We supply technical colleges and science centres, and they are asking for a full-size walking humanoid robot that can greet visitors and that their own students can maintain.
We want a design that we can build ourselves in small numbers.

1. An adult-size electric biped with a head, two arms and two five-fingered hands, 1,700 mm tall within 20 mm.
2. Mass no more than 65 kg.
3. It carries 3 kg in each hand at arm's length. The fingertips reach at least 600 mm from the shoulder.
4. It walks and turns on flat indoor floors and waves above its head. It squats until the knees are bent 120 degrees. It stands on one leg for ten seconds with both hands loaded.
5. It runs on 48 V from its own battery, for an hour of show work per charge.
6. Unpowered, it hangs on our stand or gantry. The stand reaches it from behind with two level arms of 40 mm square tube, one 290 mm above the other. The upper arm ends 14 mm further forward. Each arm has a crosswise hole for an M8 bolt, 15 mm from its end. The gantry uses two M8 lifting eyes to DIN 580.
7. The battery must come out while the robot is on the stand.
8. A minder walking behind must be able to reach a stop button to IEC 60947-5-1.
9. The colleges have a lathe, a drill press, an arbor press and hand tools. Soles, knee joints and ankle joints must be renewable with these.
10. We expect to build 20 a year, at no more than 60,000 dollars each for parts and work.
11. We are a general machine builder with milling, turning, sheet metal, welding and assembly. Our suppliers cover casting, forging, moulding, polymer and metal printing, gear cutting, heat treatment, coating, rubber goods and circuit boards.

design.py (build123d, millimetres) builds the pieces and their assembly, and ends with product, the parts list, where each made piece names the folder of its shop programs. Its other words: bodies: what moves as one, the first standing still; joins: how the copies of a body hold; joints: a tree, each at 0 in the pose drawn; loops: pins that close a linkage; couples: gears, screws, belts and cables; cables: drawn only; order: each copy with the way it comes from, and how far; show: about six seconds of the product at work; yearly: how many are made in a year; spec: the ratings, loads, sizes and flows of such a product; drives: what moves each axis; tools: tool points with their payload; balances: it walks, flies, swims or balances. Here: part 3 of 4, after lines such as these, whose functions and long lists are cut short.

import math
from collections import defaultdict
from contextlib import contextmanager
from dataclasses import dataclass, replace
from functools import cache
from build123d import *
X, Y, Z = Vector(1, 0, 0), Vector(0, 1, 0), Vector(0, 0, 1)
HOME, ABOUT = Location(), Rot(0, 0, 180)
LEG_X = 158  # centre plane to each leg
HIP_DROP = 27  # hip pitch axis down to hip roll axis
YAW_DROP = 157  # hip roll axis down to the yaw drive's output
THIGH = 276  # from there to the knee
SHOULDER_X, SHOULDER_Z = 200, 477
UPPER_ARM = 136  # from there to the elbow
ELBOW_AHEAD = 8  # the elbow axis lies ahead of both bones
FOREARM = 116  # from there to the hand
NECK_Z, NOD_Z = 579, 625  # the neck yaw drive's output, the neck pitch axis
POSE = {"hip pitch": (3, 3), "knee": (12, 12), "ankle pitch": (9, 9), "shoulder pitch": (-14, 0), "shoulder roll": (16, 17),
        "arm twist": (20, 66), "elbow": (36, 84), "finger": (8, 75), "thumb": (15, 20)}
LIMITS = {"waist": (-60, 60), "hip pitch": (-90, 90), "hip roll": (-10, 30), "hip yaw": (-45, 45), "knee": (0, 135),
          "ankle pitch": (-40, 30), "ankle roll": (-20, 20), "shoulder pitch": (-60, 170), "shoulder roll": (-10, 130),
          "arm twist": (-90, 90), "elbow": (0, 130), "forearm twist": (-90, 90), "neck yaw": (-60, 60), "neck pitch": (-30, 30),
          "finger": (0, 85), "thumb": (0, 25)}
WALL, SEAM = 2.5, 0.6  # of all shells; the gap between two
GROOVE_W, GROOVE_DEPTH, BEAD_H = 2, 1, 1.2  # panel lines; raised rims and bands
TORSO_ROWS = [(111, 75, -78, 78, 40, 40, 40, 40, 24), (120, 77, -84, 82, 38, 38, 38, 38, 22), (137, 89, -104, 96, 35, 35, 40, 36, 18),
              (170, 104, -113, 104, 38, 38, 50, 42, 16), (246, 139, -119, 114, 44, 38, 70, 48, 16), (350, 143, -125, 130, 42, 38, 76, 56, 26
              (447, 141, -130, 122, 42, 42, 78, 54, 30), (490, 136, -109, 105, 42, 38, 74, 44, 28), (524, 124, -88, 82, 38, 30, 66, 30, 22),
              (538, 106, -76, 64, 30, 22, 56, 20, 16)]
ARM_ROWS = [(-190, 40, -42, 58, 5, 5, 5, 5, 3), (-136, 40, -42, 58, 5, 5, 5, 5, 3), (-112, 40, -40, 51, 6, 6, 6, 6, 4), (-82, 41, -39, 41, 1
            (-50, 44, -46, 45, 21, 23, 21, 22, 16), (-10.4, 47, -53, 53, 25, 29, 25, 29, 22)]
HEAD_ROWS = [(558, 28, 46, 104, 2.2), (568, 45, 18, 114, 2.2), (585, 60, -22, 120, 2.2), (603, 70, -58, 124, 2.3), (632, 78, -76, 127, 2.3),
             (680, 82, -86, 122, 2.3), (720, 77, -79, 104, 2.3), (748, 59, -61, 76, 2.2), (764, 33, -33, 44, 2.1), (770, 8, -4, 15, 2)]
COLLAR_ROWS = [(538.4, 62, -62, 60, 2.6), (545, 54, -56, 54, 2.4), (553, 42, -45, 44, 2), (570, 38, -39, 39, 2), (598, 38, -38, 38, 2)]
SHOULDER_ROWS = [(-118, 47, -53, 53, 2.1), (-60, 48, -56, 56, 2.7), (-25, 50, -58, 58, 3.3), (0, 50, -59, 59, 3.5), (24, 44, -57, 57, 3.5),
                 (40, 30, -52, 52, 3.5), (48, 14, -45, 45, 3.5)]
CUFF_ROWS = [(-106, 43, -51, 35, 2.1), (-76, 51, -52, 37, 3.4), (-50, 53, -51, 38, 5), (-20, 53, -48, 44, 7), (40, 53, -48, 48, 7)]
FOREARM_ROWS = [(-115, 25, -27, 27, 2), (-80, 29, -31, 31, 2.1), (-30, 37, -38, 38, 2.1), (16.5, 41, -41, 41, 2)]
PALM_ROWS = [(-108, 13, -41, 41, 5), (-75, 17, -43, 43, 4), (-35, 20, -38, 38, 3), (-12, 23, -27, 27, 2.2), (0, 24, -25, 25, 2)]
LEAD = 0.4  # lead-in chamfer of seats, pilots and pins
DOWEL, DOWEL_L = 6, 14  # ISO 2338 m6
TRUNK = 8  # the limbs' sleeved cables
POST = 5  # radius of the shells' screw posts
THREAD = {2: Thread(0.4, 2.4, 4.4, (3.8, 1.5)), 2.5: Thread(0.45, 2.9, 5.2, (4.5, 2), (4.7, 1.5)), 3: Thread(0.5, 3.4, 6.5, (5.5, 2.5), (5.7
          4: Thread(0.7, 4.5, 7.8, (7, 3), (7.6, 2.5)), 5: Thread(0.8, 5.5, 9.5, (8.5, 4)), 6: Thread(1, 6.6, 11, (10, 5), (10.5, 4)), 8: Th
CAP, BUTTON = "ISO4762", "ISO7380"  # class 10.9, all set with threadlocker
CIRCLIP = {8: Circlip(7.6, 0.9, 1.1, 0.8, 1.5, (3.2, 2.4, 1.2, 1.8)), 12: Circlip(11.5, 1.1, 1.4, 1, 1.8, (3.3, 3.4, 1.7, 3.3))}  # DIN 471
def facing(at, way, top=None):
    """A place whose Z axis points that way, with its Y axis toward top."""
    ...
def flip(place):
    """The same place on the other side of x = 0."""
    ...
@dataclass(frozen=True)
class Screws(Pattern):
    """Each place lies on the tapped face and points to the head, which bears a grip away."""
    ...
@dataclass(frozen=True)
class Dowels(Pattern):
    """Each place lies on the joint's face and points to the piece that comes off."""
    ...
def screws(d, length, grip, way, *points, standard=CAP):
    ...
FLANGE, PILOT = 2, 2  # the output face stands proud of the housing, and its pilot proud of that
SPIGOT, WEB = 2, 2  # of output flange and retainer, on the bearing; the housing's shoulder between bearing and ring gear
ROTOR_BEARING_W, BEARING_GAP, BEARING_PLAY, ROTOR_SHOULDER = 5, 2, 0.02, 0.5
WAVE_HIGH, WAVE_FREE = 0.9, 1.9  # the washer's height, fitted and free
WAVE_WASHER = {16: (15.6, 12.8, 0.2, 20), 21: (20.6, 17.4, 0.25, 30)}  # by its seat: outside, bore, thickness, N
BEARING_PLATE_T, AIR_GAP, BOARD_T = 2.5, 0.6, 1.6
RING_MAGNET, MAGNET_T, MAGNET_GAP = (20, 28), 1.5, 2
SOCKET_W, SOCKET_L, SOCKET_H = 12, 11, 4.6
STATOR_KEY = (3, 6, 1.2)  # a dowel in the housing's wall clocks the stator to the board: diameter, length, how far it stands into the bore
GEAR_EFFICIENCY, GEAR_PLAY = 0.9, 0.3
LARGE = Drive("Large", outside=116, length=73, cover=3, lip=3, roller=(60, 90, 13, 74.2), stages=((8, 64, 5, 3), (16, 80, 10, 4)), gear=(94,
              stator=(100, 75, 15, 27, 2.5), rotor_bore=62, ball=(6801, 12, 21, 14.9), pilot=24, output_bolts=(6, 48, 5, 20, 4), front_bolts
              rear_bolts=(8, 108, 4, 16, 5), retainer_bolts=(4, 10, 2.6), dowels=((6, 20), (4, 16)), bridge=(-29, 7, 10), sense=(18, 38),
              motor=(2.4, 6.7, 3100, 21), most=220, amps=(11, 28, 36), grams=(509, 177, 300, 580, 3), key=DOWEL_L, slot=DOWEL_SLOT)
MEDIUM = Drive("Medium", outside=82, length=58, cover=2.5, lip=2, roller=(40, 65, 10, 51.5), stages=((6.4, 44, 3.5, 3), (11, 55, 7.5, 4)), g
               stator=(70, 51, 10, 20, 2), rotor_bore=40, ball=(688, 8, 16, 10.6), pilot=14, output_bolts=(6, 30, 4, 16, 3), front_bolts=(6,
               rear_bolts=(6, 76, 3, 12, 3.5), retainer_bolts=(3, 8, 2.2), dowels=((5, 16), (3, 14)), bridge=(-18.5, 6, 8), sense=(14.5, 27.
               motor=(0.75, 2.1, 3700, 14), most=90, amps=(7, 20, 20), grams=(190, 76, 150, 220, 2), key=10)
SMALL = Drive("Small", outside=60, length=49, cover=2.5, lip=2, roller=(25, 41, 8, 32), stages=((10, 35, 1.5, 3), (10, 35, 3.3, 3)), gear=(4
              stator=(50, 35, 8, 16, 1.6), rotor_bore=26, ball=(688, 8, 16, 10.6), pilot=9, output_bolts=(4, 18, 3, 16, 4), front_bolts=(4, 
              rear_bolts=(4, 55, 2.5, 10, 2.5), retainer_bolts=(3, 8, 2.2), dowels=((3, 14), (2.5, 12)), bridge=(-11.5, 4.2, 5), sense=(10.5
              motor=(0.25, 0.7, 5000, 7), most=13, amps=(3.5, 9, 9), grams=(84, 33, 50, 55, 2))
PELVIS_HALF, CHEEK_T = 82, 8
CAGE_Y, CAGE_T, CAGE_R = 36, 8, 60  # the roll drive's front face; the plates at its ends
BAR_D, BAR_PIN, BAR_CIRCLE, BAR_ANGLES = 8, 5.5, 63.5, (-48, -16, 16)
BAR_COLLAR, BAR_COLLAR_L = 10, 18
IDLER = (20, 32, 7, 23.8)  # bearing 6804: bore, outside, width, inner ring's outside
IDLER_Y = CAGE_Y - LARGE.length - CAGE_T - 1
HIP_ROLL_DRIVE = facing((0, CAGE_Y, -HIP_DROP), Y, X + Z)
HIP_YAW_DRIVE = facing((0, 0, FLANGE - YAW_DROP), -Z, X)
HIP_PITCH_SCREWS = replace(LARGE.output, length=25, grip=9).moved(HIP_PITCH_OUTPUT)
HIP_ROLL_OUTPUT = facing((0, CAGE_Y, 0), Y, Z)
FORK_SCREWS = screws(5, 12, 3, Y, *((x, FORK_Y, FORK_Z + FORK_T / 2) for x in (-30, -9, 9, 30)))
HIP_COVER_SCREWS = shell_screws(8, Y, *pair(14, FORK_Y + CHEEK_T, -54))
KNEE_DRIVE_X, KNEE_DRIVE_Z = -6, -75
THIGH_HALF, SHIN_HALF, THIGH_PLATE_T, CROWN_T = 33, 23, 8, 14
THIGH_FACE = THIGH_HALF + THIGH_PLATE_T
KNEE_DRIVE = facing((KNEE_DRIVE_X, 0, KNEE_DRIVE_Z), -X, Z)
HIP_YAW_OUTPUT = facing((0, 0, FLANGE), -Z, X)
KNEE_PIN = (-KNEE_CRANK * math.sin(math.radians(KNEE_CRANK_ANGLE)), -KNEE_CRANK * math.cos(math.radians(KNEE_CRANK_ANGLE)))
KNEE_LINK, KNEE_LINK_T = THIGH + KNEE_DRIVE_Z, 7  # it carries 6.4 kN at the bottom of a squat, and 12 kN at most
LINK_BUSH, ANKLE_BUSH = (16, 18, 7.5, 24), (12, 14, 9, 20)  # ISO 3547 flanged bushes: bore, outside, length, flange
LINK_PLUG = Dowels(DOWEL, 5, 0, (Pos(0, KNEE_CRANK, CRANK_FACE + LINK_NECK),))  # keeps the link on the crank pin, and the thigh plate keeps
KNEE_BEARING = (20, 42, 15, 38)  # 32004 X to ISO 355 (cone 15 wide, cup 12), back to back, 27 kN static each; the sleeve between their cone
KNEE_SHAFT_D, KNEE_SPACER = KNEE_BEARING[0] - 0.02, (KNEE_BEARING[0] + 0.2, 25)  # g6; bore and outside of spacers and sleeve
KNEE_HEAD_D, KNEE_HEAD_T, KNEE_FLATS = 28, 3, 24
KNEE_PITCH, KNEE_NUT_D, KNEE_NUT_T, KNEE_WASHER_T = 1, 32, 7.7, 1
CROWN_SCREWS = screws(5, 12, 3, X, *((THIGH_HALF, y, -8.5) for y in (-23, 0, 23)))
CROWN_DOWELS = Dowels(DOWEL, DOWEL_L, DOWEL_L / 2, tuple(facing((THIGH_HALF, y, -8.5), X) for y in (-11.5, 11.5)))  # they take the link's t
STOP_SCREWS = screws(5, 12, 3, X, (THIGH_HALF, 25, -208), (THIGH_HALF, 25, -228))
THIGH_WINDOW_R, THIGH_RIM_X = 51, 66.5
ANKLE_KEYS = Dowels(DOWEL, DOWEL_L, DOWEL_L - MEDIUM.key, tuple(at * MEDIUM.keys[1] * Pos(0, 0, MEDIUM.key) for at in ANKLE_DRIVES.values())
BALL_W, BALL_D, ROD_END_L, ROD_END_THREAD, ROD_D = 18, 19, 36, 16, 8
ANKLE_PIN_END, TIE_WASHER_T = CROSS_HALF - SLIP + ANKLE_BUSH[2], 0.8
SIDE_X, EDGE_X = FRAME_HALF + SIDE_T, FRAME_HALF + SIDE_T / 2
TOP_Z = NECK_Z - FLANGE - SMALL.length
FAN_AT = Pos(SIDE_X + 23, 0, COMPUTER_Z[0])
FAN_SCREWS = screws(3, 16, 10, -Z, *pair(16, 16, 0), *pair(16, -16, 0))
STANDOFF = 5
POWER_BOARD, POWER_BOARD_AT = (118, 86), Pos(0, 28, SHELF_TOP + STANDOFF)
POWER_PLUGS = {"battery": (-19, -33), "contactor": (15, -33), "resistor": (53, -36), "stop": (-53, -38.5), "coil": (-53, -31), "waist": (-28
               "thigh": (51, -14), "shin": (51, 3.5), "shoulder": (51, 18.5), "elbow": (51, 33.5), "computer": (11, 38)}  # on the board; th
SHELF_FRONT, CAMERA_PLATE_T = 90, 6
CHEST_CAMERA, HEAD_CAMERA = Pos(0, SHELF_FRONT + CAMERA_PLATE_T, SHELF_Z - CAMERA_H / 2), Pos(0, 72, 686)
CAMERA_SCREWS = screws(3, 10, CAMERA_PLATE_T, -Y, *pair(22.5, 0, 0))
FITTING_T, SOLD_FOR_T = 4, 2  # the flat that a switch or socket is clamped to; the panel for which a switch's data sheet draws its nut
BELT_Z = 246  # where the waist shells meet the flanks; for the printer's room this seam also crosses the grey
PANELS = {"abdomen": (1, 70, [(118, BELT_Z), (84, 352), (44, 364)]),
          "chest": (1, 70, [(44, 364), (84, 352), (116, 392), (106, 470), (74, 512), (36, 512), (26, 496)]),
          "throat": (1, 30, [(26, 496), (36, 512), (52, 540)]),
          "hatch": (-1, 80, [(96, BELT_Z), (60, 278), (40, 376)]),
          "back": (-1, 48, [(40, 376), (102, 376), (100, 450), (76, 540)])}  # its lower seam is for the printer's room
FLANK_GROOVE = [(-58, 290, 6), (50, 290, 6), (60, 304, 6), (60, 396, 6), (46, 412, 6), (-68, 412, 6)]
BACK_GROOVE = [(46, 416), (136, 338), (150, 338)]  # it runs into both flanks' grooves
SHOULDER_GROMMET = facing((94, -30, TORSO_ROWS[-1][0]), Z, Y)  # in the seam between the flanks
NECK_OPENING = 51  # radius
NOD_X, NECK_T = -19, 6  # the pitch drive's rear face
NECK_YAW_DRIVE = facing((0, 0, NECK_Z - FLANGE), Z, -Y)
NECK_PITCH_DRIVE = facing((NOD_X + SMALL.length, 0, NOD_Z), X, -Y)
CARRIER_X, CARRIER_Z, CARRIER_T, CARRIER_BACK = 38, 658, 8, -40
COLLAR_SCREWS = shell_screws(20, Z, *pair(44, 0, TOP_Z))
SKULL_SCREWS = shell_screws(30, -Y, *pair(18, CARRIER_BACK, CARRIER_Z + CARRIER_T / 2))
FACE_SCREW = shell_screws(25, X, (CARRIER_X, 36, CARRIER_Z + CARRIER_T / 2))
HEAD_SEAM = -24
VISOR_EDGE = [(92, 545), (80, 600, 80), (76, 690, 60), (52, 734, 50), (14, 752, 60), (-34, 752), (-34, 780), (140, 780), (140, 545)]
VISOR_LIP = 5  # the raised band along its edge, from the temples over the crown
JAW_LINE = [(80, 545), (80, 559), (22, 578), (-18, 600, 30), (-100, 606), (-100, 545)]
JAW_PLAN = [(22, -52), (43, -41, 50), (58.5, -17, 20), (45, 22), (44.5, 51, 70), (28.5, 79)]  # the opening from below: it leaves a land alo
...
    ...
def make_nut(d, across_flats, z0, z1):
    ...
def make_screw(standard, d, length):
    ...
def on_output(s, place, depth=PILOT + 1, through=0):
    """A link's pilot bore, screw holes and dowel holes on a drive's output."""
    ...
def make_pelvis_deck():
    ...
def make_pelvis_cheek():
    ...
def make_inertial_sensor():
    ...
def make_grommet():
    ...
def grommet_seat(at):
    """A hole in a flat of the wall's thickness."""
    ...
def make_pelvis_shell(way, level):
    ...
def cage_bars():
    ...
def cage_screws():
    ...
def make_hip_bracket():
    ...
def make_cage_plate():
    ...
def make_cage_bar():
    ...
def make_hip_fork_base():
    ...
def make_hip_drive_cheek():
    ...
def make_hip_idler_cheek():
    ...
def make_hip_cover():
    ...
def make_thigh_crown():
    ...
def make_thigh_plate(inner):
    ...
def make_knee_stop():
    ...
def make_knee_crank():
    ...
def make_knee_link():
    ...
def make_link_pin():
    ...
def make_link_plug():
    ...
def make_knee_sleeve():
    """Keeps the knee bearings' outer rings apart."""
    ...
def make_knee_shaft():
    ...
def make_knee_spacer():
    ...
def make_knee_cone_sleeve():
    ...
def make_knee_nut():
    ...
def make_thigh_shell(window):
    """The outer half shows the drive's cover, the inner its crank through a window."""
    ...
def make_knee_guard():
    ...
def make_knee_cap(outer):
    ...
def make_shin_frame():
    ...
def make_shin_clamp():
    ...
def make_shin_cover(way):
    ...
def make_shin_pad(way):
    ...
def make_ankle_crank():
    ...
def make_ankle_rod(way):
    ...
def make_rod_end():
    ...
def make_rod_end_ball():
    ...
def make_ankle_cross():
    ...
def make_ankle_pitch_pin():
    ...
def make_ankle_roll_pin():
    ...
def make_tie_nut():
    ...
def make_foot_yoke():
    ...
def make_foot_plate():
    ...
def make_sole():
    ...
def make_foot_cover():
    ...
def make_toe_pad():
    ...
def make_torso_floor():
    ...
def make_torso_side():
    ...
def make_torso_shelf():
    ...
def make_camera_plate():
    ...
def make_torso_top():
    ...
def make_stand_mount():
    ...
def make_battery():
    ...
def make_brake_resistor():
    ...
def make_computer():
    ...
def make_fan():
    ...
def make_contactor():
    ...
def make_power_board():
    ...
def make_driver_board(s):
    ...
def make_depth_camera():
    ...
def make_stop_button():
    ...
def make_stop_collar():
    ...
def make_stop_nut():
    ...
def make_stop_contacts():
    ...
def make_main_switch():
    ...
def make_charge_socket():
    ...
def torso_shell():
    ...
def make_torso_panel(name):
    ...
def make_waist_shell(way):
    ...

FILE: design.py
@cache
def make_flank(way):
    gap, jog, low = way * SEAM / 2, SHOULDER_GROMMET.position.Y, BELT_Z + SEAM / 2
    with BuildPart() as part:
        add(torso_shell())
        grommet_seat(SHOULDER_GROMMET)
        keep(X, SEAM / 2, LEG_X, outline((gap, low), (gap, SHOULDER_Z), (gap + jog, SHOULDER_Z), (gap + jog, NECK_Z), (way * LEG_X, NECK_Z), (way * LEG_X, low)))
        for side, start, edge in PANELS.values():
            if side == way:
                pocket(Y, way * (start - SEAM), way * 150, grown(twin(*edge), SEAM / 2))
        pocket(X, SIDE_X, LEG_X, disc(MEDIUM.outside / 2 + 1.5, 0, SHOULDER_Z), rect(-32, 32, 316, 334, 8))  # shoulder drive, service slot
        groove(faceted, TORSO_ROWS, X, 110, LEG_X, (grown(outline(*FLANK_GROOVE), GROOVE_W / 2) - grown(outline(*FLANK_GROOVE), -GROOVE_W / 2)).face())
        if way < 0:
            groove(faceted, TORSO_ROWS, Y, -150, -62, stroke(*BACK_GROOVE))
    return part.part


# ---- Neck and head

def make_neck_collar():
    foot = COLLAR_ROWS[0][0]
    with BuildPart() as part:
        hollow(skin(oval, COLLAR_ROWS), skin(oval, COLLAR_ROWS, WALL), COLLAR_SCREWS)
        pad(Z, foot, foot + PLINTH_H, twin(*COLLAR_PLINTH) - disc(NECK_OPENING))
        pad(Z, TOP_Z, foot, *(disc(POST, p.position.X) for p in COLLAR_SCREWS.places))
        clearance(COLLAR_SCREWS)
    return part.part


def make_neck_bracket():
    with BuildPart() as part:
        pad(Z, NECK_Z, NECK_Z + ARM_T, outline((NOD_X, -15), (16, -15, 8), (16, 15, 8), (NOD_X, 15)))
        pad(X, NOD_X - NECK_T, NOD_X, hull((0, NOD_Z, 31.5), (-15, NECK_Z, 0), (15, NECK_Z, 0)))
        pocket(X, NOD_X - NECK_T, NOD_X, disc(18, 0, NOD_Z))
        on_output(SMALL, NECK_YAW_DRIVE, ARM_T)
        clearance(SMALL.rear.moved(NECK_PITCH_DRIVE))
        dowel_holes(SMALL.rear_dowels.moved(NECK_PITCH_DRIVE), through=NECK_T)
    return part.part


def make_head_carrier():
    front, top = HEAD_CAMERA.position.Y, CARRIER_Z + CARRIER_T
    with BuildPart() as part:
        pad(Z, CARRIER_Z, top, rect(-CARRIER_X, CARRIER_X, CARRIER_BACK, front))
        pad(X, CARRIER_X - NECK_T, CARRIER_X, twin((20, NOD_Z - 20, 19), (20, CARRIER_Z, 11), (34, CARRIER_Z), (34, top)))
        pad(Z, top, HEAD_CAMERA.position.Z + 7, rect(-30, 30, front - CAMERA_PLATE_T, front))
        pocket(Z, CARRIER_Z, top, rect(-22, 18, -24, 50, 11))
        on_output(SMALL, NECK_PITCH_DRIVE, NECK_T)
        clearance(CAMERA_SCREWS.moved(HEAD_CAMERA))
        tapped(SKULL_SCREWS, FACE_SCREW, FACE_SCREW.opposite)
    return part.part


@cache
def head_shell():
    room = trimmed(skin(oval, HEAD_ROWS, WALL), Z, HEAD_ROWS[0][0] + WALL, HEAD_ROWS[-1][0] - 4)
    backing = [Solid.extrude(grown(hull(*EAR), WALL).moved(across(X, way * (EAR_X - WALL))), X * way * 30) for way in (1, -1)]
    with BuildPart() as part:
        hollow(skin(oval, HEAD_ROWS), room.cut(*backing), SKULL_SCREWS, FACE_SCREW, FACE_SCREW.opposite)
        pocket(X, -99, 99, outline(*JAW_LINE))
        pocket(Z, 540, 612, twin(*JAW_PLAN), disc(42, 0, -17))
        for way in (1, -1):
            pocket(X, way * EAR_X, way * 99, hull(*EAR))
        pocket(X, -99, 99, disc(SPEAKER_D / 2 - 3, *EAR[0][:2]))
    return part.part


def make_head_shell(way):
    with BuildPart() as part:
        add(head_shell())
        if way > 0:  # a bridge ties the temples together, and the visor rests on it
            add(trimmed(skin(oval, HEAD_ROWS, WALL / 2), Z, 746, 754, rect(-99, 99, HEAD_SEAM - 1, 0)))
            bead(oval, HEAD_ROWS, X, -99, 99, (grown(hull(*EAR), EAR_RIM) - grown(hull(*EAR), SEAM)).face())
        else:
            pocket(Y, -99, -60, *(disc(SKULL_VENT_D / 2, SKULL_VENT_PITCH * k, SKULL_VENT_Z + SKULL_VENT_PITCH * row) for k in range(-4, 5) for row in (-1, 0, 1)))
        half(Y, way, HEAD_SEAM)
        pocket(X, -99, 99, outline(*VISOR_EDGE) if way > 0 else grown(outline(*VISOR_EDGE), SEAM))
    return part.part


def make_visor():
    (x, h), z = VISOR_SLOT, HEAD_CAMERA.position.Z
    slot, edge = rect(-x, x, z - h, z + h, h - 1), outline(*VISOR_EDGE)
    with BuildPart() as part:
        add(head_shell())
        bead(oval, HEAD_ROWS, X, -99, 99, ((grown(edge, 1) - grown(edge, -VISOR_LIP)) & rect(-60, 100, z, 762)).face())
        keep(X, -99, 99, edge)
        bead(oval, HEAD_ROWS, Y, 90, 140, grown(slot, BEZEL_W))
        pocket(Y, 90, 140, slot)
    return part.part


@cache
def make_ear():
    y, z, _ = EAR[0]
    with BuildPart() as part:
        add(skin(oval, HEAD_ROWS))
        keep(X, EAR_X, 99, grown(hull(*EAR), -SEAM / 2))
        turned((0, 10), (13, 10), (14, 13), (18, 13), (19, 10), (22, 10), (30, 22), (0, 22), at=facing((EAR_X, y, z), X), mode=Mode.SUBTRACT)
        pocket(X, EAR_X, 99, disc(1.5, y, z), *(disc(1.5, y + u, z + v) for u, v in (polar(7, a) for a in range(0, 360, 45))))
        clearance(FACE_SCREW, above=40)
    return part.part


# ---- Arm and hand

def make_shoulder_bracket():
    r, face, dowels = MEDIUM.flange_r, ARM_DRIVE_HALF + ARM_T, MEDIUM.front_dowels.moved(SHOULDER_ROLL_DRIVE)
    with BuildPart() as part:
        pad(Y, ARM_DRIVE_HALF, face, hull((0, 0, ARM_RING_R), (SHOULDER_WALL_X, r, 0), (SHOULDER_WALL_X, -r, 0)))
        pad(X, SHOULDER_WALL_X, SHOULDER_WALL_X + ARM_T, hull((0, 0, r), (ARM_DRIVE_HALF, -r, 0), (ARM_DRIVE_HALF, r, 0)))
        pad(X, SHOULDER_PITCH_OUTPUT.position.X + FLANGE, SHOULDER_WALL_X, disc(r - 2))
        pocket(Y, ARM_DRIVE_HALF, face, disc(r + 2))
        on_output(MEDIUM, SHOULDER_PITCH_OUTPUT, 30)
        clearance(MEDIUM.front.moved(SHOULDER_ROLL_DRIVE))
        dowel_holes(dowels, dowels.opposite.moved(Rot(0, 180, 0)), through=ARM_T)  # a pair for each arm
        tapped(CLIP_SCREW, CLIP_SCREW.opposite.moved(Rot(0, 180, 0)))
    return part.part


def make_cable_clip():
    r = TRUNK / 2 + CLIP_T
    with BuildPart() as part:  # its legs are drawn screwed shut
        pad(X, -CLIP_W / 2, CLIP_W / 2, disc(r, CLIP_REACH, r))
        pad(Z, 0, CLIP_SCREW.grip, twin((CLIP_W / 2, -CLIP_W / 2, 4), (CLIP_W / 2, CLIP_REACH)))
        pocket(X, -CLIP_W, CLIP_W, disc(TRUNK / 2, CLIP_REACH, r))
        pocket(Z, 0, CLIP_SCREW.grip, disc(THREAD[CLIP_SCREW.d].clear / 2))
    return part.part


def make_shoulder_yoke():
    r, dowels = MEDIUM.flange_r, MEDIUM.rear_dowels.moved(TWIST_DRIVE)
    with BuildPart() as part:
        pad(Z, YOKE_FLOOR, YOKE_FLOOR + CHEEK_T, twin((r - 5, -YOKE_FRONT, 4), (YOKE_HALF, -30, 3), (YOKE_HALF, 30, 3), (r + 9, YOKE_FRONT - ARM_T)))
        pad(Y, YOKE_FRONT - ARM_T, YOKE_FRONT, hull((0, 0, r), (-r, YOKE_FLOOR, 0), (r, YOKE_FLOOR, 0)))
        pad(Y, ARM_DRIVE_HALF + FLANGE, YOKE_FRONT - ARM_T, disc(r - 1))
        pocket(Z, YOKE_FLOOR, YOKE_FLOOR + CHEEK_T, disc(24))
        on_output(MEDIUM, SHOULDER_ROLL_OUTPUT, 13)
        clearance(TWIST_SCREWS.moved(TWIST_DRIVE))
        dowel_holes(dowels, dowels.opposite, through=CHEEK_T)  # a pair for each arm
        for turn in (HOME, ABOUT):
            tapped(*(p.moved(turn) for p in (SHOULDER_SHELL_SCREWS, SHOULDER_SIDE_SCREW, SHOULDER_SIDE_SCREW.opposite)))
    return part.part


@cache
def make_shoulder_shell():
    with BuildPart() as part:
        hollow(skin(oval, SHOULDER_ROWS), trimmed(skin(oval, SHOULDER_ROWS, WALL), Z, -200, SHOULDER_ROWS[-1][0] - 3), SHOULDER_SHELL_SCREWS, SHOULDER_SIDE_SCREW)
        half(Y, 1)
        bead(oval, SHOULDER_ROWS, Y, YOKE_FRONT, 70, disc(SHOULDER_BOSS_R))
        pocket(Y, 0, YOKE_FRONT - ARM_T + 0.5, outline((-60, -44), (0, -44), (20, -16), (60, -16), (60, 60), (-60, 60)))  # the bracket swings in this slot
    return part.part


def make_upper_arm_link():
    low, high = ARM_RING_Z
    with BuildPart() as part:
        pad(Z, low, high, rect(-47, 47, -53, 53, 46))  # its rim shows as the bright ring between the shells
        pad(Z, high, 0, disc(MEDIUM.flange_r))
        pad(X, -ARM_WEB_X, -ARM_DRIVE_HALF, hull((ELBOW_AHEAD, -UPPER_ARM, ARM_RING_R), (23, -96, 0), (-21, -96, 0)))
        pad(X, -ARM_WEB_X, -ARM_DRIVE_HALF, outline((-28, high), (-28, low), (-21, low, 5.5), (-21, -84, 20), (-28, -116), (40, -110), (23, -90, 20), (23, low, 5.5), (30, low), (30, high)))
        pad(X, -ARM_DRIVE_HALF, ARM_WEB_X, twin((3.5, -63, 3), (3.5, low, 10.5), (16, low), (16, high)))
        pocket(X, -ARM_WEB_X, -ARM_DRIVE_HALF, disc(27, ELBOW_AHEAD, -UPPER_ARM), rect(ELBOW_AHEAD - 6.5, ELBOW_AHEAD + 6.5, -UPPER_ARM, -82, 6))  # with a cable way
        pocket(Z, low, high, disc(6.5, 0, 34))  # cable way
        on_output(MEDIUM, TWIST_OUTPUT)
        clearance(MEDIUM.rear.moved(ELBOW_DRIVE))
        dowel_holes(MEDIUM.rear_dowels.moved(ELBOW_DRIVE), through=ARM_WEB_X - ARM_DRIVE_HALF)
        tapped(ARM_SHELL_SCREWS, ARM_SHELL_SCREWS.opposite)
    return part.part


@cache
def make_arm_shell():
    side = hull((ELBOW_AHEAD, -UPPER_ARM, ELBOW_R), (90, 10, 0), (-90, 10, 0))
    with BuildPart() as part:
        hollow(trimmed(skin(faceted, ARM_ROWS), X, -99, 99, side), trimmed(skin(faceted, ARM_ROWS, WALL), X, -99, 99, grown(side, -WALL)), ARM_SHELL_SCREWS)
        half(X, 1)
        pocket(X, 0, 99, disc(MEDIUM.flange_r + 2, ELBOW_AHEAD, -UPPER_ARM))
    return part.part


def make_elbow_fork():
    inner, outer = ELBOW_CHEEK_X
    hub = outer - ARM_DRIVE_HALF - FLANGE
    with BuildPart() as part:
        pad(X, inner, outer, hull((0, 0, MEDIUM.flange_r + 1), (-16 - ELBOW_AHEAD, WRIST_FLOOR, 0), (16 - ELBOW_AHEAD, WRIST_FLOOR, 0)))
        pad(X, ARM_DRIVE_HALF + FLANGE, inner, disc(MEDIUM.flange_r))
        pad(Z, WRIST_FLOOR, WRIST_FLOOR + WRIST_FLOOR_T, Pos(0, -ELBOW_AHEAD) * outline((inner, -19), (inner, 19), (22, 27, 10), (-22, 27, 10), (-outer, 14, 2), (-outer, -14, 2), (-22, -27, 10), (22, -27, 10)))
        pocket(Z, WRIST_FLOOR, WRIST_FLOOR + WRIST_FLOOR_T, disc(16, 0, -ELBOW_AHEAD))
        on_output(MEDIUM, ELBOW_OUTPUT, hub, through=hub)
        clearance(WRIST_SCREWS.moved(WRIST_DRIVE))
        dowel_holes(SMALL.rear_dowels.moved(WRIST_DRIVE), through=WRIST_FLOOR_T)
        tapped(CUFF_SCREWS, CUFF_SCREWS.opposite)
    return part.part


@cache
def make_cuff():
    side = hull(*CUFF_SIDE)
    with BuildPart() as part:
        hollow(trimmed(skin(oval, CUFF_ROWS), X, -99, 99, side), trimmed(skin(oval, CUFF_ROWS, WALL), X, -99, 99, grown(side, -WALL)), CUFF_SCREWS)
        half(X, 1)
        pocket(X, 0, ELBOW_CHEEK_X[0] + 1.5, outline(*CUFF_MOUTH))
        groove(oval, CUFF_ROWS, Z, CUFF_GROOVE_Z, CUFF_GROOVE_Z + GROOVE_W, disc(70))
        turned(*ring(0, 2 * CUFF_DISC_R, -1.5, BEAD_H, 0.8), at=facing((CUFF_ROWS[-1][1], 0, 0), X))
    return part.part


def make_wrist_tube():
    floor = -SMALL.output.grip
    with BuildPart() as part:
        turned((SMALL.pilot / 2, 0), (TUBE_D / 2 - LEAD, 0), (TUBE_D / 2, -LEAD), (TUBE_D / 2, LEAD - FOREARM), (TUBE_D / 2 - LEAD, -FOREARM), (TUBE_BORE / 2, -FOREARM),
               (TUBE_BORE / 2, floor), (SMALL.pilot / 2, floor))
        clearance(SMALL.output.moved(WRIST_OUTPUT))
        dowel_holes(SMALL.output_dowels.moved(WRIST_OUTPUT), through=SMALL.output.grip)
        clearance(HAND_SCREWS.moved(Pos(0, 0, -FOREARM)))
        tapped(FOREARM_SCREWS, through=TUBE_D / 4)
        pocket(Y, 0, TUBE_D, disc(5.5, 0, -50))  # cable way
    return part.part


def make_forearm_shell():
    with BuildPart() as part:
        hollow(skin(oval, FOREARM_ROWS), trimmed(skin(oval, FOREARM_ROWS, WALL), Z, HAND_SPIGOT - FOREARM, 99), FOREARM_SCREWS)
        pocket(Z, -FOREARM, 0, disc(TUBE_D / 2 + 0.3))
        groove(oval, FOREARM_ROWS, Z, WRIST_GROOVE_Z, WRIST_GROOVE_Z + GROOVE_W, disc(TUBE_D))
        groove(oval, FOREARM_ROWS, X, -99, 99, stroke(*FOREARM_GROOVE))
        clearance(HAND_SCREWS.moved(Pos(0, 0, -FOREARM)))
    return part.part


@cache
def make_palm():
    gap = FINGER_W / 2 + 0.3
    with BuildPart() as part:
        add(skin(oval, PALM_ROWS))
        turned(*ring(0, TUBE_BORE - 0.2, -1, HAND_SPIGOT, LEAD))
        add(Solid.extrude(hull((0, 0, 10), (15, 10, 13)).moved(across(X, -13)), X * 26).moved(THUMB))
        for at in (*KNUCKLES, THUMB):
            add(Solid.extrude(rect(-30, 12 if at is THUMB else 30, -40, 9.5).moved(across(X, -gap)), X * 2 * gap).moved(at), mode=Mode.SUBTRACT)
            turned(*ring(0, KNUCKLE_PIN, -gap - 0.5, gap + 0.5), at=at * facing((0, 0, 0), X))
        tapped(HAND_SCREWS, through=8.5)
    return part.part


def make_finger():
    with BuildPart() as part:
        pad(X, -FINGER_W / 2, FINGER_W / 2, hull(*FINGER[:2]))
        chamfer(part.edges().filter_by(Plane.YZ), 3)
        pocket(X, -FINGER_W, FINGER_W, disc(KNUCKLE_PIN / 2 + 0.03), rect(-20, 20, -70, FINGER[1][1]))
    return part.part


def make_finger_pad():
    with BuildPart() as part:
        pad(X, -4, 4, Pos(1.5, 0) * hull(*FINGER[1:]) & rect(0, 30, FINGER[2][1], FINGER[1][1] - 6))
        pocket(X, -4, 4, hull(*FINGER[1:]))
    return part.part


def make_fingertip():
    with BuildPart() as part:
        pad(X, -FINGER_W / 2, FINGER_W / 2, hull(*FINGER[1:]))
        fillet(part.edges().filter_by(Plane.YZ), 4.5)
        pocket(X, -FINGER_W, FINGER_W, rect(-20, 20, FINGER[1][1], 0))
    return part.part


# ---- The list of pieces

BLUE, GREY, BLACK = "#1f3f86 paint", "#b9bdc6 paint", "#121316 paint"
BRIGHT, DARK, BLACKENED = "aluminium", "#17181b anodised", "blackened steel"
AL6061, AL7075, STEEL = "aluminium 6061-T6", "aluminium 7075-T6", "alloy steel 42CrMo4"  # the steel is bought quenched and tempered
LINED = "mild steel strip with sintered bronze and PTFE lining"
HAND = {1: "Right-hand ", -1: "Left-hand "}
SHAPES, PIECES = {}, {}


def made(name, material, finish, make, *sizes, **more):
    SHAPES[name] = cache(lambda: make(*sizes))
    PIECES[name] = {"folder": name.lower().replace(" ", "_").replace("-", "_"), "material": material, "finish": finish, **more}


def bought(name, sold_as, make, *sizes, **more):
    SHAPES[name] = cache(lambda: make(*sizes))
    PIECES[name] = {"bought": sold_as, **more}


def handed(name, material, finish, make, *sizes):
    made(HAND[1] + name, material, finish, make, *sizes)
    made(HAND[-1] + name, material, finish, lambda: mirrored(SHAPES[HAND[1] + name]()))


def threads(depth, *patterns):
    return [{"male": False, "d": p.d, "pitch": THREAD[p.d].pitch, "from": list(at.position), "to": list((at * Pos(0, 0, -depth)).position)} for p in patterns for at in p.places]


def fine_thread(male, d, pitch, behind, length):
    return [{"male": male, "d": d, "pitch": pitch, "from": [0, 0, -behind], "to": [0, 0, -behind - length]}]


for s in (LARGE, MEDIUM, SMALL):
    motor = f"frameless brushless motor kit {s.stator[0]} x {s.stator[2]}, potted, with a keyway, a 10k thermistor in the winding and five contact pins, {2 * s.motor[3]} poles, 48 V, {s.motor[0]} N m rated, {s.motor[1]} N m peak"
    roller = "crossed roller bearing {} x {} x {}, sealed".format(*s.roller)
    reducer = f"two-stage planetary reducer set {s.gear[0]} mm, case-hardened, {s.ratio:g}:1, {s.most} N m peak"
    made(f"{s.name} drive housing", AL7075, DARK, make_drive_housing, s)
    made(f"{s.name} bearing retainer", AL7075, DARK, make_bearing_retainer, s)
    made(f"{s.name} drive cover", AL6061, DARK, make_drive_cover, s)
    made(f"{s.name} output flange", AL7075, BRIGHT, make_output_flange, s)
    made(f"{s.name} bearing plate", AL6061, BRIGHT, make_bearing_plate, s)
    made(f"{s.name} rotor shaft", AL7075, BRIGHT, make_rotor_shaft, s)
    made(f"{s.name} driver board", "FR4", "green", make_driver_board, s)
    bought(f"{s.name} stator", motor, make_stator, s, material="laminated silicon steel", finish="copper", grams=s.grams[0])
    bought(f"{s.name} rotor", motor, make_ring, s.rotor_bore, s.stator[1] - 2 * AIR_GAP, s.rotor_z, s.rotor_top, material="steel ring with neodymium magnets", finish="nickel", grams=s.grams[1])
    bought(f"{s.name} output bearing outer ring", roller, make_roller_ring, s, 1, material="bearing steel", finish="ground steel", grams=round(0.58 * s.grams[2]))
    bought(f"{s.name} output bearing inner ring", roller, make_roller_ring, s, -1, material="bearing steel", finish="ground steel", grams=round(0.42 * s.grams[2]))
    bought(f"{s.name} ring gear", reducer, make_ring_gear, s, material="steel", finish="blackened steel", grams=round(0.35 * s.grams[3]))
    bought(f"{s.name} planet carrier", reducer, make_planet_carrier, s, material="steel", finish="steel", grams=round(0.65 * s.grams[3]) - s.grams[4],
           threads=threads(s.roller[2] - SPIGOT + 1.2, s.output.moved(Pos(0, 0, -FLANGE - s.lip - SPIGOT))))
    bought(f"{s.name} sun gear", reducer, make_sun_gear, s, material="steel", finish="steel", grams=s.grams[4])
    bought(f"{s.name} gap pad", f"self-adhesive thermal gap pad {6 * s.bridge[1]:.0f} x {s.bridge[2]} x 6, 6 W/mK", make_gap_pad, s, material="rubber", finish="grey rubber",
           grams=round(0.1 * s.bridge[1] * s.bridge[2], 1))
for piece in ("drive housing", "bearing retainer", "drive cover"):  # the open shin shows them undyed
    SHAPES["Ankle " + piece], PIECES["Ankle " + piece] = SHAPES["Medium " + piece], PIECES["Medium " + piece] | {"finish": BRIGHT}
for number, sizes in ((6801, (*LARGE.ball[1:3], ROTOR_BEARING_W, LARGE.ball[3])), (688, (*SMALL.ball[1:3], ROTOR_BEARING_W, SMALL.ball[3])), (6804, IDLER)):
    bought(f"Bearing {number} outer ring", f"BEARING {number}", make_bearing_ring, *sizes, 1)
    bought(f"Bearing {number} inner ring", f"BEARING {number}", make_bearing_ring, *sizes, -1)
for (_, d, outside, _), grams in ((LARGE.ball, (0.64, 0.19, 0.5)), (SMALL.ball, (0.44, 0.1, 0.24))):
    clip, wave = CIRCLIP[d], WAVE_WASHER[outside]
    bought(f"Bearing spacer {d}", f"ground spacer ring {d} x {d + 2} x {BEARING_GAP}, steel", make_ring, d + 0.1, d + 2, 0, BEARING_GAP, material="steel", finish="ground steel", grams=grams[0])
    bought(f"Wave washer {outside}", "wave spring washer for a bearing, {} x {} x {}, {} N, {} high when free".format(*wave, WAVE_FREE), make_wave_washer, *wave[:3],
           material="spring steel", finish="bright steel", grams=grams[1], flexible=True)
    bought(f"Circlip {d}", f"shaft circlip DIN 471 {d} x {clip.thick}, groove {clip.groove} x {clip.width}", make_circlip, clip,
           material="spring steel", finish=BLACKENED, grams=grams[2], flexible=True)
for which, way, grams in (("outer", 1, 36), ("inner", -1, 62)):
    bought(f"Bearing 32004 {which} ring", "taper roller bearing 32004 X, 20 x 42 x 15, greased", make_taper_ring, *KNEE_BEARING, way, material="bearing steel", finish="ground steel", grams=grams)
bought("Rotor encoder magnet", "encoder ring magnet 28 x 20 x 1.5, 14 poles on its face", make_ring, *RING_MAGNET, 0, MAGNET_T, material="neodymium", finish="nickel", grams=3.4)
bought("Output encoder magnet", "encoder magnet 4 x 1.5, diametral, in an aluminium holder for a 2.4 shaft", make_output_magnet, material="aluminium", finish=BRIGHT, grams=0.4)
bought("Motor socket", "bottom-entry board socket for 2 mm pins, 3 poles, 60 V 40 A", make_motor_socket, material="PA6", finish="black plastic", grams=0.6)
bought("Thermistor socket", "bottom-entry board socket for 0.8 mm pins, 2 poles", make_thermistor_socket, material="PA6", finish="black plastic", grams=0.04)
bought("Drive socket", "keyed right-angle power and CAN socket, 2 + 2 poles, 60 V 30 A", make_drive_socket, material="PA6", finish="yellow plastic", grams=2)

made("Pelvis deck", AL7075, BRIGHT, make_pelvis_deck)
made("Pelvis cheek", AL7075, BRIGHT, make_pelvis_cheek)
made("Pelvis front belt", "PA12", BLUE, make_pelvis_shell, 1, 1)
made("Pelvis rear belt", "PA12", BLUE, make_pelvis_shell, -1, 1)
made("Pelvis front shell", "PA12", BLUE, make_pelvis_shell, 1, -1)
made("Pelvis rear shell", "PA12", BLUE, make_pelvis_shell, -1, -1)
bought("Cable grommet", "split rubber grommet for an 8 cable, hole 12, wall 2.5", make_grommet, material="rubber EPDM", finish="black rubber", grams=0.8)
bought("Inertial sensor", "inertial measurement unit, 9 to 60 V 0.5 W, CAN", make_inertial_sensor, material="aluminium", finish="orange paint", grams=15)
handed("hip bracket", AL7075, BRIGHT, make_hip_bracket)
handed("cage plate", AL7075, BRIGHT, make_cage_plate)
made("Cage bar", AL6061, BRIGHT, make_cage_bar)

bought("Cage bar collar", "aluminium spacer sleeve 8.1 x 10 x 18", make_ring, BAR_D + 0.1, BAR_COLLAR, 0, BAR_COLLAR_L, material="aluminium", finish=BRIGHT, grams=1.3)
made("Hip fork base", AL7075, BRIGHT, make_hip_fork_base)
made("Hip drive cheek", AL7075, BRIGHT, make_hip_drive_cheek)
made("Hip idler cheek", AL7075, BRIGHT, make_hip_idler_cheek)
made("Hip cover", "PA12", BLUE, make_hip_cover)

made("Thigh crown", AL7075, BRIGHT, make_thigh_crown)
handed("thigh plate", AL7075, BRIGHT, make_thigh_plate, False)
handed("inner thigh plate", AL7075, BRIGHT, make_thigh_plate, True)
made("Knee stop", AL6061, BRIGHT, make_knee_stop)
made("Knee crank", STEEL, BLACKENED, make_knee_crank)
made("Knee link", STEEL, BLACKENED, make_knee_link)
made("Link pin", STEEL, BLACKENED, make_link_pin)
made("Link plug", "brass C360", "brass", make_link_plug)
made("Knee shaft", STEEL, BLACKENED, make_knee_shaft)
made("Knee sleeve", AL6061, BRIGHT, make_knee_sleeve)
made("Knee spacer", STEEL, BLACKENED, make_knee_spacer)
made("Knee cone sleeve", STEEL, BLACKENED, make_knee_cone_sleeve)
bought("Knee washer", "shim ring 20 x 28 x 1, steel, DIN 988", make_ring, KNEE_SPACER[0], KNEE_HEAD_D, 0, KNEE_WASHER_T, material="steel", finish="bright steel", grams=2.3)
bought("Knee nut", "self-locking slotted bearing nut M20x1, 32 x 7.7, steel", make_knee_nut, material="steel", finish="zinc steel", grams=24,
       threads=fine_thread(False, KNEE_BEARING[0], KNEE_PITCH, 0, -KNEE_NUT_T))
bought("Link bush", "flanged composite bush 16 x 18 x 7.5, flange 24", make_bush, *LINK_BUSH, material=LINED, finish="tin-plated steel", grams=4.4)
handed("outer thigh shell", "PA12", BLUE, make_thigh_shell, False)
handed("inner thigh shell", "PA12", BLUE, make_thigh_shell, True)
made("Thigh window", "acrylic", "clear", make_ring, 0, 2 * THIGH_WINDOW_R, 0, 2)
made("Knee guard", "PA12", BLUE, make_knee_guard)
made("Outer knee cap", "PA12", GREY, make_knee_cap, True)
made("Inner knee cap", "PA12", GREY, make_knee_cap, False)

made("Shin frame", AL6061, BRIGHT, make_shin_frame)
made("Shin clamp", AL6061, BRIGHT, make_shin_clamp)
made("Upper shin cover", "PA12", BLUE, make_shin_cover, 1)
made("Lower shin cover", "PA12", BLUE, make_shin_cover, -1)
made("Upper shin guard", "PA12", GREY, make_shin_pad, 1)
made("Lower shin guard", "PA12", GREY, make_shin_pad, -1)
made("Ankle crank", AL7075, BRIGHT, make_ankle_crank)
made("Long ankle rod", "stainless steel 304", "stainless steel", make_ankle_rod, 1)
made("Short ankle rod", "stainless steel 304", "stainless steel", make_ankle_rod, -1)
ROD_END = "female rod end M8, wide ball, bore 8, tilts 30 degrees, 10 kN"
bought("Rod end", ROD_END, make_rod_end, material="zinc steel", finish="zinc steel", grams=30, threads=threads(ROD_END_THREAD, screws(8, 0, 0, -Z, (0, 0, -ROD_END_L))))
bought("Rod end ball", ROD_END, make_rod_end_ball, material="bearing steel", finish="chrome", grams=21)
bought("Lock nut", "ISO4035 M8", make_nut, ROD_D, 13, 0, 4)
made("Ankle cross", STEEL, BLACKENED, make_ankle_cross)
made("Ankle pitch pin", STEEL, BLACKENED, make_ankle_pitch_pin)
made("Ankle roll pin", STEEL, BLACKENED, make_ankle_roll_pin)
bought("Tie washer", "ISO7089 M4", make_ring, 4.3, 9, 0, TIE_WASHER_T, finish="zinc steel")
bought("Tie nut", "ISO10511 M4", make_tie_nut, finish="zinc steel")
bought("Ankle bush", "flanged composite bush 12 x 14 x 9, flange 20", make_bush, *ANKLE_BUSH, material=LINED, finish="tin-plated steel", grams=4)
made("Foot yoke", AL7075, BRIGHT, make_foot_yoke)
made("Foot plate", AL6061, BRIGHT, make_foot_plate)
made("Sole", "rubber", "#a98658 rubber", make_sole)
made("Foot cover", "PA12", BLUE, make_foot_cover)
made("Toe guard", "PA12", GREY, make_toe_pad)

made("Torso floor", AL6061, BRIGHT, make_torso_floor)
made("Torso side", AL6061, BRIGHT, make_torso_side)
made("Torso shelf", AL6061, BRIGHT, make_torso_shelf)
made("Camera plate", AL6061, BRIGHT, make_camera_plate)
made("Torso top", AL6061, BRIGHT, make_torso_top)
made("Stand mount", AL6061, DARK, make_stand_mount)
made("Power board", "FR4", "green", make_power_board)
bought("Board spacer", "nylon spacer sleeve 3.2 x 6 x 5", make_ring, 3.2, 6, 0, STANDOFF, material="PA6", finish="white plastic", grams=0.1)
bought("Battery", "lithium-ion battery pack 48 V 18 Ah, 100 A peak, with protection board, thermistor, fuse, switch input and charge port", make_battery, material="ABS", finish="dark grey plastic", grams=5400)
bought("Brake resistor", "aluminium-clad wirewound resistor 3.3 ohm 50 W, 1200 J in a pulse", make_brake_resistor, material="aluminium", finish="#b8923a anodised", grams=35)
bought("Computer", "embedded computer 24 to 60 V 40 W with six CAN ports, stop input and radio", make_computer, material="aluminium", finish=DARK, grams=520,
       threads=threads(8, FAN_SCREWS.moved(FAN_AT)))
bought("Fan", "fan 40 x 10, 12 V 1 W", make_fan, material="PBT", finish="black plastic", grams=14)
bought("Contactor", "sealed DC contactor 100 A, coil 12 V 3 W", make_contactor, material="PBT", finish="black plastic", grams=130)
bought("Depth camera", "stereo depth camera 90 x 25 x 25 with microphones, USB 5 V 2 W", make_depth_camera, material="aluminium", finish=BLACK, grams=72,
       threads=threads(5, CAMERA_SCREWS))
STOP, SWITCH = "emergency stop button 22 mm, 40 mm head, twist release, 2 NC", "panel push button 16 mm, latching, flush, 3 A"  # both drawn at rest, without their stroke
bought("Stop button", STOP, make_stop_button, material="PA6", finish="#d8261c plastic", grams=14)
bought("Stop collar", STOP, make_stop_collar, material="PA6", finish="yellow plastic", grams=14, threads=fine_thread(True, 22, 1.5, 0, 13))
bought("Stop contacts", STOP, make_stop_contacts, material="PA6", finish="grey plastic", grams=28)
bought("Stop nut", STOP, make_stop_nut, material="PA6", finish="grey plastic", grams=4, threads=fine_thread(False, 22, 1.5, SOLD_FOR_T, 6))
bought("Main switch", SWITCH, make_main_switch, material="stainless steel 304", finish="stainless steel", grams=16, threads=fine_thread(True, 16, 1, 0, 15))
bought("Main switch nut", SWITCH, make_nut, 16, 18, -SOLD_FOR_T - 3, -SOLD_FOR_T, material="brass", finish="nickel", grams=2.4, threads=fine_thread(False, 16, 1, SOLD_FOR_T, 3))
bought("Charge socket", "JACK 5.5x2.1", make_charge_socket)
bought("Charge socket nut", "thin panel nut M8x1, hexagon 13, 4 thick, brass", make_nut, 8, 13, 0, 4, material="brass", finish="nickel", grams=3.5, threads=fine_thread(False, 8, 1, 0, -4))
for panel, finish in (("abdomen", GREY), ("chest", BLUE), ("throat", GREY), ("hatch", GREY), ("back", BLUE)):
    made(f"{panel.title()} panel", "PA12", finish, make_torso_panel, panel)
made("Waist front shell", "PA12", GREY, make_waist_shell, 1)
made("Waist rear shell", "PA12", GREY, make_waist_shell, -1)
handed("front flank", "PA12", BLUE, make_flank, 1)
handed("rear flank", "PA12", BLUE, make_flank, -1)

made("Neck collar", "PA12", GREY, make_neck_collar)
made("Neck bracket", AL6061, BRIGHT, make_neck_bracket)
made("Head carrier", AL6061, BRIGHT, make_head_carrier)
made("Head front shell", "PA12", BLUE, make_head_shell, 1)
made("Head rear shell", "PA12", BLUE, make_head_shell, -1)
made("Visor", "PA12", BLACK, make_visor)
handed("ear", "PA12", BLACK, make_ear)
bought("Speaker", "loudspeaker 28 mm, 8 ohm 2 W", make_ring, 0, SPEAKER_D, 0, SPEAKER_T, material="steel", finish="black plastic", grams=7)

made("Shoulder bracket", AL7075, BRIGHT, make_shoulder_bracket)
bought("Cable clip", "nylon P-clip 8 mm, 10 wide, M3, black", make_cable_clip, material="PA6", finish="black plastic", grams=0.75)
made("Shoulder yoke", AL7075, BRIGHT, make_shoulder_yoke)
handed("shoulder shell", "PA12", BLUE, make_shoulder_shell)
handed("upper arm link", AL7075, BRIGHT, make_upper_arm_link)
handed("arm shell", "PA12", BLUE, make_arm_shell)
handed("elbow fork", AL7075, BRIGHT, make_elbow_fork)
handed("cuff", "PA12", GREY, make_cuff)
made("Wrist tube", AL6061, BRIGHT, make_wrist_tube)
made("Forearm shell", "PA12", BLUE, make_forearm_shell)
ROBOT_HAND = "five-finger robot hand with a screw actuator for each finger, 24 to 60 V 10 W"
bought(HAND[1] + "palm", ROBOT_HAND, make_palm, material="aluminium", finish="#dcdde2 paint", grams=440, threads=threads(8.5, HAND_SCREWS))
bought(HAND[-1] + "palm", ROBOT_HAND, lambda: mirrored(make_palm()), material="aluminium", finish="#dcdde2 paint", grams=440, threads=threads(8.5, HAND_SCREWS))
bought("Finger", ROBOT_HAND, make_finger, material="aluminium", finish="#dcdde2 paint", grams=12)
bought("Fingertip", ROBOT_HAND, make_fingertip, material="PA6", finish="#dcdde2 plastic", grams=8)
bought("Finger pad", ROBOT_HAND, make_finger_pad, material="rubber", finish="black rubber", grams=0.5)


# ---- Putting it together: each step places copies on a link, and notes their joins and their way in.

COPIES, BODIES = defaultdict(list), defaultdict(list)
JOINS, JOINTS, LOOPS, COUPLES, DRIVES, TOOLS, CABLES, STEPS = [], [], [], [], [], [], [], [[]]


@dataclass
class Link:
    """A rigid body. On the left side (-1) every place, point and way given to it is mirrored."""
    name: str
    frame: Location
    side: int = 1

    def label(self, name):
        return ("right " if self.side > 0 else "left ") + name

    def place(self, at):
        return self.frame * (at if self.side > 0 else flip(at))

    def point(self, p):
        return [round(v, 4) for v in self.place(Pos(Vector(p))).position]

    def way(self, v):
        return [round(c, 6) for c in (self.place(Pos(Vector(v))).position - self.frame.position).normalized()]

    def within(self, at):
        return replace(self, frame=self.place(at))

    def on(self, side):
        return replace(self, side=self.side * side)

    def add(self, piece, at=HOME, left=HOME):
        """left: how a piece that both sides share is turned to serve on the left."""
        piece = piece if piece in PIECES else HAND[self.side] + piece
        COPIES[piece].append(self.place(at) * (left if self.side < 0 else HOME))
        BODIES[self.name].append(f"{piece}-{len(COPIES[piece])}")
        return BODIES[self.name][-1]

    def step(self, names, way, travel=120):
        STEPS[-1].append({"put": names, "from": self.way(way), "travel": travel} if STEPS[-1] else {"put": names})

    def put(self, piece, way=Z, at=HOME, left=HOME, travel=120, **joins):
        name = self.add(piece, at, left)
        self.step([name], way, travel)
        JOINS.extend([name, other, how] for how, other in joins.items())
        return name

    def screw(self, *patterns, travel=70):
        for p in patterns:
            size = f"M{p.d:g}x{p.length:g}"
            piece = ("Cap screw " if p.standard == CAP else "Button screw ") + size
            if piece not in PIECES:
                bought(piece, f"{p.standard} {size}", make_screw, p.standard, p.d, p.length, finish="zinc steel")
            self.step([self.add(piece, at * Pos(0, 0, p.grip)) for at in p.places], Plane(p.places[0]).z_dir, travel)

    def dowel(self, p, holder):
        piece = f"Dowel {p.d:g}x{p.length:g}"
        if piece not in PIECES:
            bought(piece, f"ISO2338 {p.d:g}x{p.length:g}", make_ring, 0, p.d, 0, p.length, p.d / 10)
        pins = [self.add(piece, at * Pos(0, 0, p.proud - p.length)) for at in p.places]
        self.step(pins, Plane(p.places[0]).z_dir, 30)
        JOINS.extend([pin, holder, "press"] for pin in pins)

    def bearing(self, number, at, way, turning, travel=30):
        """Gives a bearing's outer ring, which is on this link, and its inner ring, which turns with another."""
        rings = [self.add(f"Bearing {number} outer ring", at), replace(self, name=turning.name).add(f"Bearing {number} inner ring", at)]
        self.step(rings, way, travel)
        return rings

    @contextmanager
    def group(self, name, way, travel=120, off=None):
        """off: a short move that frees it from its dowels, if it doesn't leave along them."""
        STEPS.append([])
        yield
        steps = STEPS.pop()
        moves = {"path": [list(Vector(self.way(v)) * v.length) for v in (off, way * travel)]} if off else {"from": self.way(way), "travel": travel}
        STEPS[-1] += [{"group": name, "steps": steps}, {"put": ["@" + name], **moves}]

    def hinge(self, joint, body, at, axis, angle=None):
        kind = joint.removeprefix("right ").removeprefix("left ").rstrip(" 1234")
        angle = POSE.get(kind, (0, 0))[self.side < 0] if angle is None else angle
        JOINTS.append({"name": joint, "type": "hinge", "on": self.name, "moves": body, "at": self.point(at), "axis": self.way(axis * self.side)})
        if kind in LIMITS:
            JOINTS[-1]["range"] = [limit - angle for limit in LIMITS[kind]]
        return Link(body, self.place(Location(tuple(at), tuple(axis), angle)), self.side)


def cable(d, *runs):
    """Each run is a link and the points that the cable passes on it."""
    points = [(link.name, Vector(link.point(p))) for link, *spots in runs for p in spots]
    ways = [(b - a).normalized() for (_, a), (_, b) in zip(points, points[1:])]
    CABLES.append({"d": d, "finish": "black rubber",
                   "through": [[body, list(p), list((a + b).normalized())] for (body, p), a, b in zip(points, ways[:1] + ways, ways + ways[-1:])]})


def build_drive(joint, s, case, output, mount, turns=None, bring=(-Z, 120), caged=False, **rating):
    """One drive. case and output: the two links, each within the drive's coordinates. turns: the hinge of its output, if that isn't the joint itself."""
    n, rotor = s.name, case.hinge(joint + " rotor", joint + " rotor", (0, 0, s.gear_z), Z).within(Pos(0, 0, -s.gear_z))
    outside = "Ankle" if "ankle" in joint else n
    with case.group(joint + " drive", *bring):
        housing = case.put(f"{outside} drive housing")
        for at, length in zip(s.keys, (s.key, ANKLE_KEYS.length if "ankle" in joint else s.key)):
            case.dowel(Dowels(DOWEL, length, length, (at,)), housing)
        outer, inner = case.add(f"{n} output bearing outer ring"), output.add(f"{n} output bearing inner ring")
        case.step([outer, inner], Z)
        case.put(f"{outside} bearing retainer", Z)
        case.screw(s.retainer)
        gear, carrier, sun = case.add(f"{n} ring gear"), output.add(f"{n} planet carrier"), rotor.add(f"{n} sun gear")
        case.step([gear, carrier, sun], -Z)
        output.dowel(s.output_dowels, carrier)
        output.put(f"{n} output flange", Z, press=inner)
        with case.group(joint + " rotor shaft", -Z):
            number, journal, ball_seat, _ = s.ball
            shaft = rotor.put(f"{n} rotor shaft", glue=sun)  # the hexagon drives; retaining compound takes up its play
            magnets = rotor.put(f"{n} rotor", Z, glue=shaft)
            rear = case.bearing(number, Pos(0, 0, s.hub_z), Z, rotor)
            rotor.put(f"Bearing spacer {journal}", Z, Pos(0, 0, s.spacer_z), travel=30)
            case.put(f"{n} bearing plate", Z, press=housing, glue=rear[0])
            case.put(f"Wave washer {ball_seat}", Z, Pos(0, 0, s.wave_z), travel=30)
            front = case.bearing(number, Pos(0, 0, s.spacer_z + BEARING_GAP), Z, rotor)
            rotor.put(f"Circlip {journal}", Z, Pos(0, 0, s.clip_z[1]), travel=30)
            rotor.put("Rotor encoder magnet", -Z, Pos(0, 0, s.magnet_z), glue=shaft)
        case.dowel(Dowels(*STATOR_KEY[:2], STATOR_KEY[1], (s.stator_key,)), housing)
        stator = case.put(f"{n} stator", -Z, glue=housing)
        output.put("Output encoder magnet", -Z, Pos(0, 0, s.magnet_z), glue=carrier)
        with case.group(joint + " cover", -Z):
            case.put(f"{n} gap pad", Z, glue=case.put(f"{outside} drive cover"))
            with case.group(joint + " board", Z):
                board = case.put(f"{n} driver board", at=Pos(0, 0, s.board_z) * Rot(0, 180, 0))
                case.put("Drive socket", -Z, Pos(0, s.socket_y, s.board_z - BOARD_T), solder=board)
                case.put("Motor socket", -Z, Pos(0, s.phase_y, s.board_z - BOARD_T), solder=board)
                case.put("Thermistor socket", -Z, Pos(*s.sense, s.board_z - BOARD_T), solder=board)
            case.screw(s.board_screws)
        if not (caged or mount and mount.d == s.rear.d):  # screws that mount it from behind hold the cover too
            case.screw(Screws(s.rear.d, 2 * s.rear.d + 2, 0, s.rear.places[::2], BUTTON))
        if mount:
            case.dowel(s.rear_dowels if mount.d == s.rear.d else s.front_dowels, housing)
    if mount:
        case.screw(mount)
    JOINS.extend([[outer, housing, "press"], [gear, housing, "press"], [carrier, inner, "press"], *([race, shaft, "press"] for _, race in (rear, front))])
    hinge = next(j for j in JOINTS if j["name"] == (turns or joint))
    sense = round(Vector(hinge["axis"]).dot(Vector(case.way(Z * case.side))))
    COUPLES.append({"follows": joint + " rotor", "drive": hinge["name"], "ratio": s.ratio * sense, "between": [sun, carrier], "unit": True})
    rated, peak = (round(min(torque * s.ratio * GEAR_EFFICIENCY, s.most), 1) for torque in s.motor[:2])
    DRIVES.append({"joint": joint, "by": [stator, magnets], "rated": rated, "peak": peak, "speed": round(s.motor[2] * 6 / s.ratio), "brake": False, **rating})
    return housing


def socket(s, at):
    """Where a cable's plug meets a drive."""
    return (at * Pos(0, s.outside / 2 + TRUNK / 2, s.board_z - BOARD_T - SOCKET_H / 2)).position


def plug(name, x=0, y=0):
    """Where a cable meets the power board, and where it leaves its plug."""
    return [(POWER_BOARD_AT * Pos(*POWER_PLUGS[name]) * Pos(x, y, BOARD_T + up)).position for up in (1, 22)]


def through(grommet):
    return [(grommet * Pos(0, 0, z)).position for z in (-10, -4, 2, 8)]


def build_leg(hip):
    name = hip.label
    fork = hip.hinge(name("hip roll"), name("hip fork"), (0, 0, -HIP_DROP), -Y)
    thigh = fork.hinge(name("hip yaw"), name("thigh"), (0, 0, -YAW_DROP), -Z)
    hip.put("hip bracket", X)
    hip.screw(HIP_PITCH_SCREWS)
    build_drive(name("hip roll"), LARGE, hip.within(HIP_ROLL_DRIVE), fork.within(HIP_ROLL_OUTPUT), LARGE.front, caged=True)
    for k, at in enumerate((facing((x, CAGE_Y, z), -Y) for x, z in cage_bars()), 1):
        with hip.group(name(f"cage bar {k}"), -Y):
            hip.put("Cage bar collar", Y, at, travel=30, glue=hip.put("Cage bar", at=at))
    rear, idler = fork.within(ABOUT), facing((0, -IDLER_Y, 0), Y)
    with hip.group(name("cage plate"), -Y):  # the idler bearing is pressed on at the bench, with the plate flat on the anvil
        plate = hip.put("cage plate")
        race = replace(rear, name=hip.name).add("Bearing 6804 inner ring", idler)
        rear.step([rear.add("Bearing 6804 outer ring", idler), race], Y, 30)
        JOINS.append([race, plate, "press"])
    hip.screw(LARGE.rear.moved(HIP_ROLL_DRIVE), cage_screws())
    fork.put("Hip drive cheek", Y)
    fork.screw(LARGE.output.moved(HIP_ROLL_OUTPUT))
    with fork.group(name("leg"), X, 200):
        fork.put("Hip fork base", left=ABOUT)
        build_drive(name("hip yaw"), LARGE, fork.within(HIP_YAW_DRIVE), thigh.within(HIP_YAW_OUTPUT), LARGE.rear, bring=(Z, 120))
        shin, frame = build_knee(thigh)
        build_ankle(shin, frame)
        cover_leg(thigh, shin)
    fork.screw(FORK_SCREWS)
    rear.put("Hip idler cheek", Y)
    rear.screw(FORK_SCREWS)
    for cover in (fork, rear):
        cover.put("Hip cover", Y)
        cover.screw(HIP_COVER_SCREWS)
    return fork, thigh, shin


def build_knee(thigh):
    name, bend = thigh.label, POSE["knee"][thigh.side < 0]
    shin = thigh.hinge(name("knee"), name("shin"), (0, 0, -THIGH), -X)
    crank = thigh.hinge(name("knee crank"), name("knee crank"), (0, 0, KNEE_DRIVE_Z), -X, bend)
    link = crank.hinge(name("knee link"), name("knee link"), (-SHIN_HALF - 1 - KNEE_LINK_T / 2, *KNEE_PIN), X, bend)
    LOOPS.append({"between": [link.name, shin.name], "at": link.point((0, 0, -KNEE_LINK)), "axis": link.way(X)})
    output = crank.within(facing((KNEE_DRIVE_X, 0, 0), -X, Vector(0, *KNEE_PIN)))
    on_axis = lambda x: facing((x, 0, -THIGH), X)
    crown = thigh.put("Thigh crown", -Z, left=ABOUT)
    thigh.screw(LARGE.output.moved(HIP_YAW_OUTPUT))
    build_drive(name("knee"), LARGE, thigh.within(KNEE_DRIVE), output, LARGE.front, turns=crank.name)
    with thigh.group(name("shin frame"), -X, 60):  # plug and pin are pressed in at the bench, so no fitting force passes through the drive's bearing
        frame = shin.put("Shin frame")
        shin.put("Knee sleeve", X, facing((0, 0, 0), X), travel=50, glue=frame)
        for way in (1, -1):
            cup, _ = shin.on(way).bearing(32004, facing((SHIN_HALF, 0, 0), -X), X, thigh)
            JOINS.append([cup, frame, "press"])
            if way > 0:
                thigh.put("Knee cone sleeve", -X, on_axis(0), travel=50)
        with link.group(name("knee crank"), -X):
            arm = output.put("Knee crank")
            with link.group(name("knee link"), -X):
                bar = link.put("Knee link")
                for z in (0, -KNEE_LINK):
                    link.put("Link bush", X, facing((KNEE_LINK_T / 2, 0, z), X), press=bar)
            output.put("Link plug", Z, LINK_PLUG.places[0], press=arm)
        shin.put("Link pin", -X, facing((-SHIN_HALF, *KNEE_PIN), -X), press=frame)
    output.screw(LARGE.output)
    inner = thigh.on(-1)
    inner.dowel(CROWN_DOWELS, crown)
    with inner.group(name("knee shaft"), X):
        inner.put("inner thigh plate")
        thigh.put("Knee shaft", -X, Pos(0, 0, -THIGH), left=ABOUT)
        inner.put("Knee spacer", -X, on_axis(SHIN_HALF))
    inner.screw(CROWN_SCREWS)
    thigh.put("Knee spacer", X, on_axis(SHIN_HALF))
    thigh.dowel(CROWN_DOWELS, crown)
    thigh.put("thigh plate", X)
    thigh.screw(CROWN_SCREWS)
    thigh.put("Knee washer", X, on_axis(THIGH_FACE))
    thigh.put("Knee nut", X, on_axis(THIGH_FACE + KNEE_WASHER_T))
    thigh.put("Knee stop", Y)
    thigh.screw(STOP_SCREWS, STOP_SCREWS.opposite)
    return shin, frame
